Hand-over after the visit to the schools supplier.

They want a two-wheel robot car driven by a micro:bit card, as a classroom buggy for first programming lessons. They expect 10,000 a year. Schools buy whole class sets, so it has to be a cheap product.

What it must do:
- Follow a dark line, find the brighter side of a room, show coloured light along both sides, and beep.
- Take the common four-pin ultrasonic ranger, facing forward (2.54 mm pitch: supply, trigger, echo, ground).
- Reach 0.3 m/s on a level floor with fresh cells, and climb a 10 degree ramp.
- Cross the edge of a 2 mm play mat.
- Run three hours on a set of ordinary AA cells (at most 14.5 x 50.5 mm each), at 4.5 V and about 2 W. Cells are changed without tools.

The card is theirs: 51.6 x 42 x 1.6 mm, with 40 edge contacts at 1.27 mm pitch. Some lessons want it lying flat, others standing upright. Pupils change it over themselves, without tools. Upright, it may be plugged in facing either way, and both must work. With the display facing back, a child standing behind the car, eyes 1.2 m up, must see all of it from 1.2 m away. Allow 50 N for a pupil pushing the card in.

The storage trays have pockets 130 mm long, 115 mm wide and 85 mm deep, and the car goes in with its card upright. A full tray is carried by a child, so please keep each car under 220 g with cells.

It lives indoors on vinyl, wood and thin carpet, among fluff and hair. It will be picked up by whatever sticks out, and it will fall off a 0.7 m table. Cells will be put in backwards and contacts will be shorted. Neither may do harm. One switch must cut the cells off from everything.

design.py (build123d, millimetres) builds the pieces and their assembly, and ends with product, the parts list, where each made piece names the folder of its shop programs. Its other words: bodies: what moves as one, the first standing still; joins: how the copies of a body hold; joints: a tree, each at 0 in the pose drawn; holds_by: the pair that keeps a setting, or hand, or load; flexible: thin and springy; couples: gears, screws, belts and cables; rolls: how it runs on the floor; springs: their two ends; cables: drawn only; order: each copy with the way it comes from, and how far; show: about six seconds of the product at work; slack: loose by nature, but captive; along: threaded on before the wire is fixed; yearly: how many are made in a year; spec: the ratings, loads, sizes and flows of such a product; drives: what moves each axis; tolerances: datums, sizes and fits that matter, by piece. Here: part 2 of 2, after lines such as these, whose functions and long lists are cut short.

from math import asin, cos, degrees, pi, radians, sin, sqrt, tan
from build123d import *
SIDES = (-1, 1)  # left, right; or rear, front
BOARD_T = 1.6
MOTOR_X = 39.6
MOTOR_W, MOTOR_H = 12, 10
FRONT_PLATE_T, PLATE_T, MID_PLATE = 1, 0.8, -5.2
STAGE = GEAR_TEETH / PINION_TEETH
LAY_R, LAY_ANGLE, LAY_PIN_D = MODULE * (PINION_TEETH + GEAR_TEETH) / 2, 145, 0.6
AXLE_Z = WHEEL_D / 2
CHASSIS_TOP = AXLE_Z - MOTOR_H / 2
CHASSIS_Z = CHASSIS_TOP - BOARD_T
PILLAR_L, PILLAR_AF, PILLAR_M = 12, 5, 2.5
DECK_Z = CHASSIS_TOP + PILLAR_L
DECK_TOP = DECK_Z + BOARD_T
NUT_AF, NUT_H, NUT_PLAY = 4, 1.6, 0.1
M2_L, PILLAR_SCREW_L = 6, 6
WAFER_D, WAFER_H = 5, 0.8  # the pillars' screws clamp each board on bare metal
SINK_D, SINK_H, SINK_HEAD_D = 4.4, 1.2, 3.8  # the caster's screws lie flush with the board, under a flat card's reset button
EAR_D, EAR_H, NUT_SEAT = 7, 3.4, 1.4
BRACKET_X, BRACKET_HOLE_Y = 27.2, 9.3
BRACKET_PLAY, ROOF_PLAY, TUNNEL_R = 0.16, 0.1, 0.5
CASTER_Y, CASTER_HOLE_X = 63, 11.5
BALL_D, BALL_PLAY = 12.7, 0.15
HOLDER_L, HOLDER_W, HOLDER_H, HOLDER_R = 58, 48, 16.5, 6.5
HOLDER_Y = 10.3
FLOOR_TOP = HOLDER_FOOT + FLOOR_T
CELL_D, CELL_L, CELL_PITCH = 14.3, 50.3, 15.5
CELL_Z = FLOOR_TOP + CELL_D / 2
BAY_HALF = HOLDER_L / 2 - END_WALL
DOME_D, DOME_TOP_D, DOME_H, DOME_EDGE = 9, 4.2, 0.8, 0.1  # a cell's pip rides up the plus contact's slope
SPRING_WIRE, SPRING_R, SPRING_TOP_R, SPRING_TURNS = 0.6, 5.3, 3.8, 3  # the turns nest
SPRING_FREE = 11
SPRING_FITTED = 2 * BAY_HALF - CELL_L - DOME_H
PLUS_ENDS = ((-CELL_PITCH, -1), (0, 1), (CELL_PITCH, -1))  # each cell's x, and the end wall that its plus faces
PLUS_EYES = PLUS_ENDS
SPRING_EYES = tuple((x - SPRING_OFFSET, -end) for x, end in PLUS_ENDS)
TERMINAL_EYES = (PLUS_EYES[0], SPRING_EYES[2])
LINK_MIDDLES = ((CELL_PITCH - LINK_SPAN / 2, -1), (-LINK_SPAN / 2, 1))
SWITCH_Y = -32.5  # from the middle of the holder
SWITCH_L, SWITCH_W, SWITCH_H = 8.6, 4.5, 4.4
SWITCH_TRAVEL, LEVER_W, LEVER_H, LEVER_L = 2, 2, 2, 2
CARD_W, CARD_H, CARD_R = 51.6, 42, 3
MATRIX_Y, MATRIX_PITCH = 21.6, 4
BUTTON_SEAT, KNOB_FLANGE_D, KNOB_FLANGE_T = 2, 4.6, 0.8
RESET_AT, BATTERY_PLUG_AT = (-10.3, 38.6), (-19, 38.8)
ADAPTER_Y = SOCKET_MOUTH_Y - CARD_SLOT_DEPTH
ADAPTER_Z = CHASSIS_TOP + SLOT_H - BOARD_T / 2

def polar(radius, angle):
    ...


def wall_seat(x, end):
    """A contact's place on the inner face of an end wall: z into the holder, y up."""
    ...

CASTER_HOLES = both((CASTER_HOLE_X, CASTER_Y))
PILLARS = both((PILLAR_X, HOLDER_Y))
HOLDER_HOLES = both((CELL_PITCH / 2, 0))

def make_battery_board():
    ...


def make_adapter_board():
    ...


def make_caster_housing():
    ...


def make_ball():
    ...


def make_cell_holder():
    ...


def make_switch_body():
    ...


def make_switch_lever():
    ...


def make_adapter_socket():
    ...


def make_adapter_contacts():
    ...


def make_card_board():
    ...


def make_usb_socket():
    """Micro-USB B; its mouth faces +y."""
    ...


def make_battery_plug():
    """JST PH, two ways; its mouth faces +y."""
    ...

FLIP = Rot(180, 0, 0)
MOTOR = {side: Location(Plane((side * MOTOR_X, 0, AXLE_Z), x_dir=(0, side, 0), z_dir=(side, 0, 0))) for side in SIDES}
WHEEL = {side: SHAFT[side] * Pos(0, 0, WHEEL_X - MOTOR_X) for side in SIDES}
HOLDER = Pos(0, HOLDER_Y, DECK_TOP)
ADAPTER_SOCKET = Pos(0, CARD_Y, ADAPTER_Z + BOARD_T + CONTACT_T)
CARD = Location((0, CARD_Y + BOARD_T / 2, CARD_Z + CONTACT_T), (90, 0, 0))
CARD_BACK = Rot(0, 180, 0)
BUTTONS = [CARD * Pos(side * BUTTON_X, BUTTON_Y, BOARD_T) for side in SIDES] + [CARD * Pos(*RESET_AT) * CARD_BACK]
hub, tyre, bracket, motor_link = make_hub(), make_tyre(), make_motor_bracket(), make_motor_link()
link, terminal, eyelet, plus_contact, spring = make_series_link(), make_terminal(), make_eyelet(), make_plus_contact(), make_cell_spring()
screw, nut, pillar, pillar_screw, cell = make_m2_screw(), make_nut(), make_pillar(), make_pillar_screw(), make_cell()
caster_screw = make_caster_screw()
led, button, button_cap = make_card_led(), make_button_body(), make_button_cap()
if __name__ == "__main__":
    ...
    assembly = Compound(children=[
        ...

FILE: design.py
        *[WHEEL[side] * tyre for side in SIDES],  # Tyre
        Pos(0, CASTER_Y, CHASSIS_Z) * FLIP * make_caster_housing(),  # Caster housing-1
        Pos(0, CASTER_Y, BALL_D / 2) * make_ball(),  # Caster ball-1
        *[Pos(x, y, CHASSIS_TOP) * caster_screw for x, y in CASTER_HOLES],  # Caster screw, locking patch
        *[Pos(x, y, CHASSIS_Z - NUT_SEAT - NUT_H) * nut for x, y in CASTER_HOLES],  # M2 nut
        *[Pos(x, y, CHASSIS_TOP) * pillar for x, y in PILLARS],  # Pillar
        *[Pos(x, y, CHASSIS_Z) * FLIP * pillar_screw for x, y in PILLARS],  # Pillar screw, locking patch
        Pos(0, HOLDER_Y, DECK_Z) * make_battery_board(),  # Battery board-1
        *[Pos(x, y, DECK_TOP) * pillar_screw for x, y in PILLARS],  # Pillar screw, locking patch
        HOLDER * Pos(0, SWITCH_Y) * make_switch_body(),  # Power switch-1
        HOLDER * Pos(SWITCH_TRAVEL / 2, SWITCH_Y) * make_switch_lever(),  # Switch lever-1
        HOLDER * make_cell_holder(),  # Cell holder-1
        *[HOLDER * Pos(x, y, FLOOR_TOP) * screw for x, y in HOLDER_HOLES],  # M2 screw, locking patch
        *[HOLDER * Pos(x, y, -BOARD_T - NUT_H) * nut for x, y in HOLDER_HOLES],  # M2 nut
        *[HOLDER * wall_seat(*at) * link for at in LINK_MIDDLES],  # Series link
        *[HOLDER * wall_seat(*at) * terminal for at in TERMINAL_EYES],  # Terminal
        *[HOLDER * wall_seat(*at) * plus_contact for at in PLUS_EYES],  # Plus contact
        *[HOLDER * wall_seat(*at) * Pos(0, 0, SPRING_WIRE) * eyelet for at in SPRING_EYES],  # Eyelet
        *[HOLDER * wall_seat(x, -end) * Rot(0, 0, 180 * (end < 0)) * spring for x, end in PLUS_ENDS],  # Cell spring
        *[HOLDER * Location((x, end * (BAY_HALF - DOME_H - CELL_L), CELL_Z), (-90 * end, 0, 0)) * cell for x, end in PLUS_ENDS],  # AA cell
        Pos(0, ADAPTER_Y, ADAPTER_Z) * make_adapter_board(),  # Adapter board-1
        ADAPTER_SOCKET * make_adapter_socket(),  # Adapter socket-1
        ADAPTER_SOCKET * make_adapter_contacts(),  # Adapter socket contacts-1
        CARD * make_card_board(),  # Controller card-1
        *[CARD * Pos(0, MATRIX_Y, BOARD_T) * place * led for place in GridLocations(MATRIX_PITCH, MATRIX_PITCH, 5, 5)],  # Card LED
        *[place * button for place in BUTTONS],  # Card button
        *[place * Pos(0, 0, BUTTON_SEAT) * button_cap for place in BUTTONS],  # Card button cap
        CARD * Pos(0, CARD_H + 1) * CARD_BACK * make_usb_socket(),  # Card USB socket-1
        CARD * Pos(*BATTERY_PLUG_AT) * CARD_BACK * make_battery_plug(),  # Card battery socket-1
    ])


def copies(name, *numbers):
    return [f"{name}-{number}" for number in numbers]


GEARMOTOR = "micro metal gear motor N20 with 105:1 spur gearbox, 6 V, 220 rpm, stall 0.092 N m at 0.67 A"
MICROBIT = "BBC micro:bit V1 controller card, 3.3 V"
FLAT_SOCKET = "card edge socket 2 x 40 ways, 1.27 pitch, right angle, 1 A a contact"
UPRIGHT_SOCKET = "card edge socket 2 x 40 ways, 1.27 pitch, upright, surface mount, 1 A a contact"
SWITCH = "slide switch SPDT, 8.6 x 4.4, 2 mm travel, lever 2, right angle, 12 V 0.1 A"
CELL_HOLDER = f"battery holder 3 x AA, {HOLDER_L} x {HOLDER_W} x {HOLDER_H}, 4.5 V, solder pins, riveted conical springs of wire {SPRING_WIRE}, free length {SPRING_FREE}"
HOLDER_COPIES = ["Cell holder-1", *[copy for name in ("Series link", "Terminal") for copy in copies(name, 1, 2)], *[copy for name in ("Plus contact", "Eyelet", "Cell spring") for copy in copies(name, 1, 2, 3)]]
CARD_PARTS = [*copies("Card LED", *range(1, 26)), *copies("Card button", 1, 2, 3), "Card USB socket-1", "Card battery socket-1"]
CARD_COPIES = ["Controller card-1", *CARD_PARTS, *copies("Card button cap", 1, 2, 3)]
DRIVES = (("left", -1, 1), ("right", 1, 2))  # name, side, number of its copies


def gear_train(n):
    """The turning parts of a gearmotor from the output back: name, copy and how far its pin lies off the axis."""
    return [("third gear", f"Lay gear-{2 * n}", -LAY_R), ("second gear", f"Centre gear-{n}", 0), ("first gear", f"Lay gear-{2 * n - 1}", LAY_R), ("rotor", f"Motor rotor-{n}", 0)]


def gearmotor(n):
    return [f"Gearbox frame-{n}", f"Motor can-{n}", f"Motor cap-{n}", *copies("Motor tag", 2 * n - 1, 2 * n), f"Output shaft-{n}", *[copy for _, copy, _ in gear_train(n)]]


def gear_couples(name, n):
    train = [("wheel", f"Output shaft-{n}", 0), *gear_train(n)]
    return [{"follows": f"{name} {fast[0]}", "drive": f"{name} {slow[0]}", "ratio": -STAGE, "between": [fast[1], slow[1]], "unit": True} for slow, fast in zip(train, train[1:])]


product = {
    "name": "Micro:bit two-wheel robot car (classroom buggy) with right-angle card adapter",
    "yearly": 10000,
    "pieces": {
        "Chassis board": {"folder": "chassis_board", "material": "FR4", "finish": "#17181a plastic"},
        "Battery board": {"folder": "battery_board", "material": "FR4", "finish": "#17181a plastic"},
        "Adapter board": {"folder": "adapter_board", "material": "FR4", "finish": "#17181a plastic"},
        "Wheel hub": {"folder": "wheel_hub", "material": "ABS", "finish": "black plastic"},
        "Tyre": {"folder": "tyre", "material": "rubber NR", "finish": "black rubber"},
        "Motor bracket": {"folder": "motor_bracket", "material": "ABS", "finish": "white plastic"},
        "Motor link": {"folder": "motor_link", "material": "copper", "finish": "tin"},
        "Caster housing": {"folder": "caster_housing", "material": "acetal (POM)", "finish": "black plastic"},
        "Cell holder": {"bought": CELL_HOLDER, "material": "PP", "finish": "black plastic", "grams": 6.4},
        "Series link": {"bought": CELL_HOLDER, "material": "brass", "finish": "nickel", "grams": 0.28},
        "Terminal": {"bought": CELL_HOLDER, "material": "brass", "finish": "nickel", "grams": 0.1},
        "Plus contact": {"bought": CELL_HOLDER, "material": "brass", "finish": "nickel", "grams": 0.33},
        "Eyelet": {"bought": CELL_HOLDER, "material": "brass", "finish": "nickel", "grams": 0.12},
        "Cell spring": {"bought": CELL_HOLDER, "material": "spring steel", "finish": "nickel", "grams": 0.2, "flexible": True},
        "AA cell": {"bought": "CELL AA", "finish": "#e4e8f2 paint", "grams": 23},
        "Power switch": {"bought": SWITCH, "material": "steel", "finish": "nickel", "grams": 0.4},
        "Switch lever": {"bought": SWITCH, "material": "acetal (POM)", "finish": "black plastic", "grams": 0.04},
        "Gearbox frame": {"bought": GEARMOTOR, "material": "brass", "finish": "brass", "grams": 2.9},
        "Motor can": {"bought": GEARMOTOR, "material": "steel", "finish": "zinc steel", "grams": 5.2},
        "Motor cap": {"bought": GEARMOTOR, "material": "PA6", "finish": "black plastic", "grams": 0.3},
        "Motor tag": {"bought": GEARMOTOR, "material": "brass", "finish": "tin", "grams": 0.01},
        "Motor rotor": {"bought": GEARMOTOR, "material": "steel", "finish": "steel", "grams": 0.12},
        "Lay gear": {"bought": GEARMOTOR, "material": "steel", "finish": "steel", "grams": 0.14},
        "Centre gear": {"bought": GEARMOTOR, "material": "steel", "finish": "steel", "grams": 0.12},
        "Output shaft": {"bought": GEARMOTOR, "material": "steel", "finish": "steel", "grams": 0.8},
        "Chassis socket": {"bought": FLAT_SOCKET, "material": "PBT-GF30", "finish": "black plastic", "grams": 6},
        "Chassis socket contacts": {"bought": FLAT_SOCKET, "material": "phosphor bronze", "finish": "tin", "grams": 2, "flexible": True},
        "Adapter socket": {"bought": UPRIGHT_SOCKET, "material": "PBT-GF30", "finish": "black plastic", "grams": 5},
        "Adapter socket contacts": {"bought": UPRIGHT_SOCKET, "material": "phosphor bronze", "finish": "tin", "grams": 1.5, "flexible": True},
        "Controller card": {"bought": MICROBIT, "material": "FR4", "finish": "#17181a plastic", "grams": 7.6},
        "Card LED": {"bought": MICROBIT, "material": "PC", "finish": "#f0c8c0 plastic", "grams": 0.01},
        "Card button": {"bought": MICROBIT, "material": "PA6", "finish": "#5c5254 plastic", "grams": 0.3},
        "Card button cap": {"bought": MICROBIT, "material": "PA6", "finish": "black plastic", "grams": 0.03},
        "Card USB socket": {"bought": MICROBIT, "material": "stainless steel 304", "finish": "nickel", "grams": 0.4},
        "Card battery socket": {"bought": MICROBIT, "material": "PA6", "finish": "#ece8d8 plastic", "grams": 0.3},
        "Caster ball": {"bought": f"BALL {BALL_D}"},
        "Pillar": {"bought": "hexagon standoff M2.5 x 12, female-female, 5 across flats, brass", "material": "brass", "finish": "brass", "grams": 1.83,
                   "threads": [{"male": False, "d": PILLAR_M, "pitch": 0.45, "from": [0, 0, z], "to": [0, 0, PILLAR_L / 2]} for z in (0, PILLAR_L)]},
        "Pillar screw, locking patch": {"bought": f"wafer head screw M{PILLAR_M} x {PILLAR_SCREW_L}, head {WAFER_D} x {WAFER_H}, cross recess, nickel-plated steel", "material": "steel", "finish": "nickel", "grams": 0.33,
                                        "threads": [{"male": True, "d": PILLAR_M, "pitch": 0.45, "from": [0, 0, 0], "to": [0, 0, -PILLAR_SCREW_L]}]},
        "Caster screw, locking patch": {"bought": f"countersunk head screw M2 x {M2_L}, head {SINK_HEAD_D} x {SINK_H}, 90 degrees, cross recess, zinc-plated steel", "material": "steel", "finish": "zinc steel", "grams": 0.18,
                                        "threads": [{"male": True, "d": 2, "pitch": 0.4, "from": [0, 0, -SINK_H], "to": [0, 0, -M2_L]}]},
        "M2 screw, locking patch": {"bought": f"ISO7045 M2x{M2_L}"},
        "M2 nut": {"bought": "ISO4032 M2"},
    },
    "bodies": {
        "chassis": ["Chassis board-1"],
        **{f"{name} wheel": [f"Output shaft-{n}", f"Wheel hub-{n}", f"Tyre-{n}"] for name, _, n in DRIVES},
        **{f"{name} {part}": [copy] for name, _, n in DRIVES for part, copy, _ in gear_train(n)},
        "caster ball": ["Caster ball-1"],
        "switch lever": ["Switch lever-1"],
    },
    "joins": [
        *[[f"Wheel hub-{n}", f"Output shaft-{n}", "press"] for n in (1, 2)],
        *[[f"Tyre-{n}", f"Wheel hub-{n}", "press"] for n in (1, 2)],  # stretched on over the bead
        *[[f"Motor link-{n}", other, "solder"] for n in (1, 2, 3, 4) for other in ("Chassis board-1", f"Motor tag-{n}")],
        ["Chassis socket contacts-1", "Chassis board-1", "solder"],
        ["Adapter socket contacts-1", "Adapter board-1", "solder"],
        ["Chassis socket contacts-1", "Adapter board-1", "clamp"],
        ["Adapter socket contacts-1", "Controller card-1", "clamp"],
        *[[copy, "Controller card-1", "solder"] for copy in CARD_PARTS],
        ["Power switch-1", "Battery board-1", "solder"],
        *[[f"Terminal-{n}", "Battery board-1", "solder"] for n in (1, 2)],
        *[[f"AA cell-{n}", "Cell holder-1", "snap"] for n in (1, 3)],  # the middle cell has no clip; its spring pinches it with 5 N
        ["Caster ball-1", "Caster housing-1", "snap"],
    ],
    "joints": [
        *[{"name": f"{name} wheel", "type": "hinge", "on": "chassis", "moves": f"{name} wheel", "at": [side * MOTOR_X, 0, AXLE_Z], "axis": [-1, 0, 0]} for name, side, _ in DRIVES],
        *[{"name": f"{name} {part}", "type": "hinge", "on": "chassis", "moves": f"{name} {part}", "at": list((MOTOR[side] * Pos(*polar(off, LAY_ANGLE), MID_PLATE)).position), "axis": [-1, 0, 0]}
          for name, side, n in DRIVES for part, _, off in gear_train(n)],
        {"name": "caster", "type": "ball", "on": "chassis", "moves": "caster ball", "at": [0, CASTER_Y, BALL_D / 2], "axis": [-1, 0, 0], "slack": True},
        {"name": "power", "type": "slide", "on": "chassis", "moves": "switch lever", "at": [0, HOLDER_Y + SWITCH_Y, DECK_TOP + SWITCH_H / 2], "axis": [1, 0, 0], "range": [-SWITCH_TRAVEL, 0],
         "holds_by": ["Switch lever-1", "Power switch-1"]},
    ],
    # Drawn as fitted, with the tip a little into its cell; each is SPRING_FREE long when the cell is out
    "springs": [{"copy": f"Cell spring-{n}", **{key: ["chassis", [x, HOLDER_Y - end * (BAY_HALF - along), DECK_TOP + CELL_Z]] for key, along in (("from", 0), ("to", SPRING_FITTED))}}
                for n, (x, end) in enumerate(PLUS_ENDS, 1)],
    "couples": [couple for name, _, n in DRIVES for couple in gear_couples(name, n)],
    # On three cells, after the losses in cells, fuse and bridge: 150 rpm without load, 0.05 N m with both wheels stalled
    "drives": [{"joint": f"{name} wheel", "by": [f"Gearbox frame-{n}", f"Output shaft-{n}"], "rated": 0.015, "peak": 0.05, "speed": 900} for name, _, n in DRIVES],
    # Rail VBAT, 4.5 V, 0.45 A at rated torque: three AA cells, terminals, resettable fuse, two AON6411 back to back, left pillar; the right pillar is the return.
    # The fuse holds 1.5 A and trips at 3 A. Driving with all lamps at full white takes 1.2 A, two stalled motors 0.85 A, both together 1.6 A; a short on new cells takes 4 to 6 A.
    # Rail +3V3, 3.3 V, 0.25 A: Schottky diode and MCP1700 regulator on VBAT; it feeds the sensors and, through both sockets and the adapter, the card.
    # The adapter takes the card facing either way: the supply passes the narrow strips only, and two analogue switches pick P0 and P1 from the rings.
    # Left motor: DRV8847 outputs 1 and 2 (P0, P8), 0.4 A at stall, by motor links 1 and 2. Right motor: outputs 3 and 4 (P1, P12), by links 3 and 4.
    # Line sensors: comparator to P11 and P5, which the card's buttons share; their lamps burn only while P16 is high, so the buttons are free at start and reset.
    # Light sensors: selector (P16) to P2. Twelve RGB lamps on VBAT: P13. Buzzer: transistor on P14.
    # Accessory socket, for an HC-SR04 ranger: VBAT, trigger on P15, echo to P15 through a divider.
    # The slide switch works the transistors' gates and is the stop: it cuts VBAT, which USB on the card can't feed. There are no brakes or encoders, and board tracks take the place of a harness.
    "cables": [],
    "rolls": {"along": [0, 1, 0], "wheels": [[f"{name} wheel", f"Tyre-{n}"] for name, _, n in DRIVES]},
    "order": [
        {"put": ["Chassis board-1"]},
        {"put": ["Chassis socket-1", "Chassis socket contacts-1"], "from": [0, 0, 1], "travel": 20},
        *[{"put": gearmotor(n), "from": [0, 0, 1], "travel": 20} for n in (1, 2)],
        {"put": copies("Motor bracket", 1, 2), "from": [0, 0, 1], "travel": 20},
        {"put": copies("M2 nut", 1, 2, 3, 4), "from": [0, 0, 1], "travel": 20},
        {"put": copies("M2 screw, locking patch", 1, 2, 3, 4), "from": [0, 0, -1], "travel": 15},
        {"put": copies("Motor link", 1, 2, 3, 4), "from": [0, 0, 1], "travel": 20},
        {"put": ["Caster housing-1"], "from": [0, 0, -1], "travel": 15},
        {"put": copies("M2 nut", 5, 6), "from": [0, 0, -1], "travel": 20},
        {"put": copies("Caster screw, locking patch", 1, 2), "from": [0, 0, 1], "travel": 20},
        {"put": ["Caster ball-1"], "from": [0, 0, -1], "travel": 20},
        {"group": "battery deck", "steps": [
            {"put": ["Battery board-1"]},
            {"put": ["Power switch-1", "Switch lever-1"], "from": [0, 0, 1], "travel": 10},
            {"put": copies("Pillar", 1, 2), "from": [0, 0, -1], "travel": 10},
            {"put": copies("Pillar screw, locking patch", 3, 4), "from": [0, 0, 1], "travel": 15},
            {"put": HOLDER_COPIES, "from": [0, 0, 1], "travel": 15},
            {"put": copies("M2 screw, locking patch", 5, 6), "from": [0, 0, 1], "travel": 25},
            {"put": copies("M2 nut", 7, 8), "from": [0, 0, -1], "travel": 15},
        ]},
        {"put": ["@battery deck"], "from": [0, 0, 1], "travel": 20},
        {"put": copies("Pillar screw, locking patch", 1, 2), "from": [0, 0, -1], "travel": 20},
        *[step for name, side, n in DRIVES for step in (
            {"group": f"{name} wheel", "steps": [{"put": [f"Wheel hub-{n}"]}, {"put": [f"Tyre-{n}"], "from": [side, 0, 0], "travel": 15}]},
            {"put": [f"@{name} wheel"], "from": [side, 0, 0], "travel": 20})],
        {"put": copies("AA cell", 1, 3), "from": [0, 0, 1], "travel": 25},
        {"put": ["AA cell-2"], "from": [0, 0, 1], "travel": 25},
        {"group": "adapter", "steps": [{"put": ["Adapter board-1"]}, {"put": ["Adapter socket-1", "Adapter socket contacts-1"], "from": [0, 0, 1], "travel": 10}]},
        {"put": ["@adapter"], "path": [[0, 14, 0], [0, 0, 40]]},
        {"put": CARD_COPIES, "from": [0, 0, 1], "travel": 30},
    ],
    "show": [
        {"move": {"power": -SWITCH_TRAVEL}, "seconds": 0.4},
        {"move": {"power": 0}, "seconds": 0.4},
        {"light": True, "seconds": 0.6},
        {"move": {"roll": 200}, "seconds": 2.3},
        {"move": {"roll": 0}, "seconds": 2.3},
    ],
    "tolerances": {"Motor bracket": {"datums": [[0, BRACKET_HOLE_Y + EAR_D / 3, 0]], "features": [{"at": [0, 0, MOTOR_H + ROOF_PLAY], "place": 0.07}]}},  # the roof, which carries the crush ribs
    "spec": {"size": [103, 118, 75], "grams": 195, "volts": 4.5, "watts": 2, "run_hours": 3},  # the mass is summed from the parts, an estimate
}
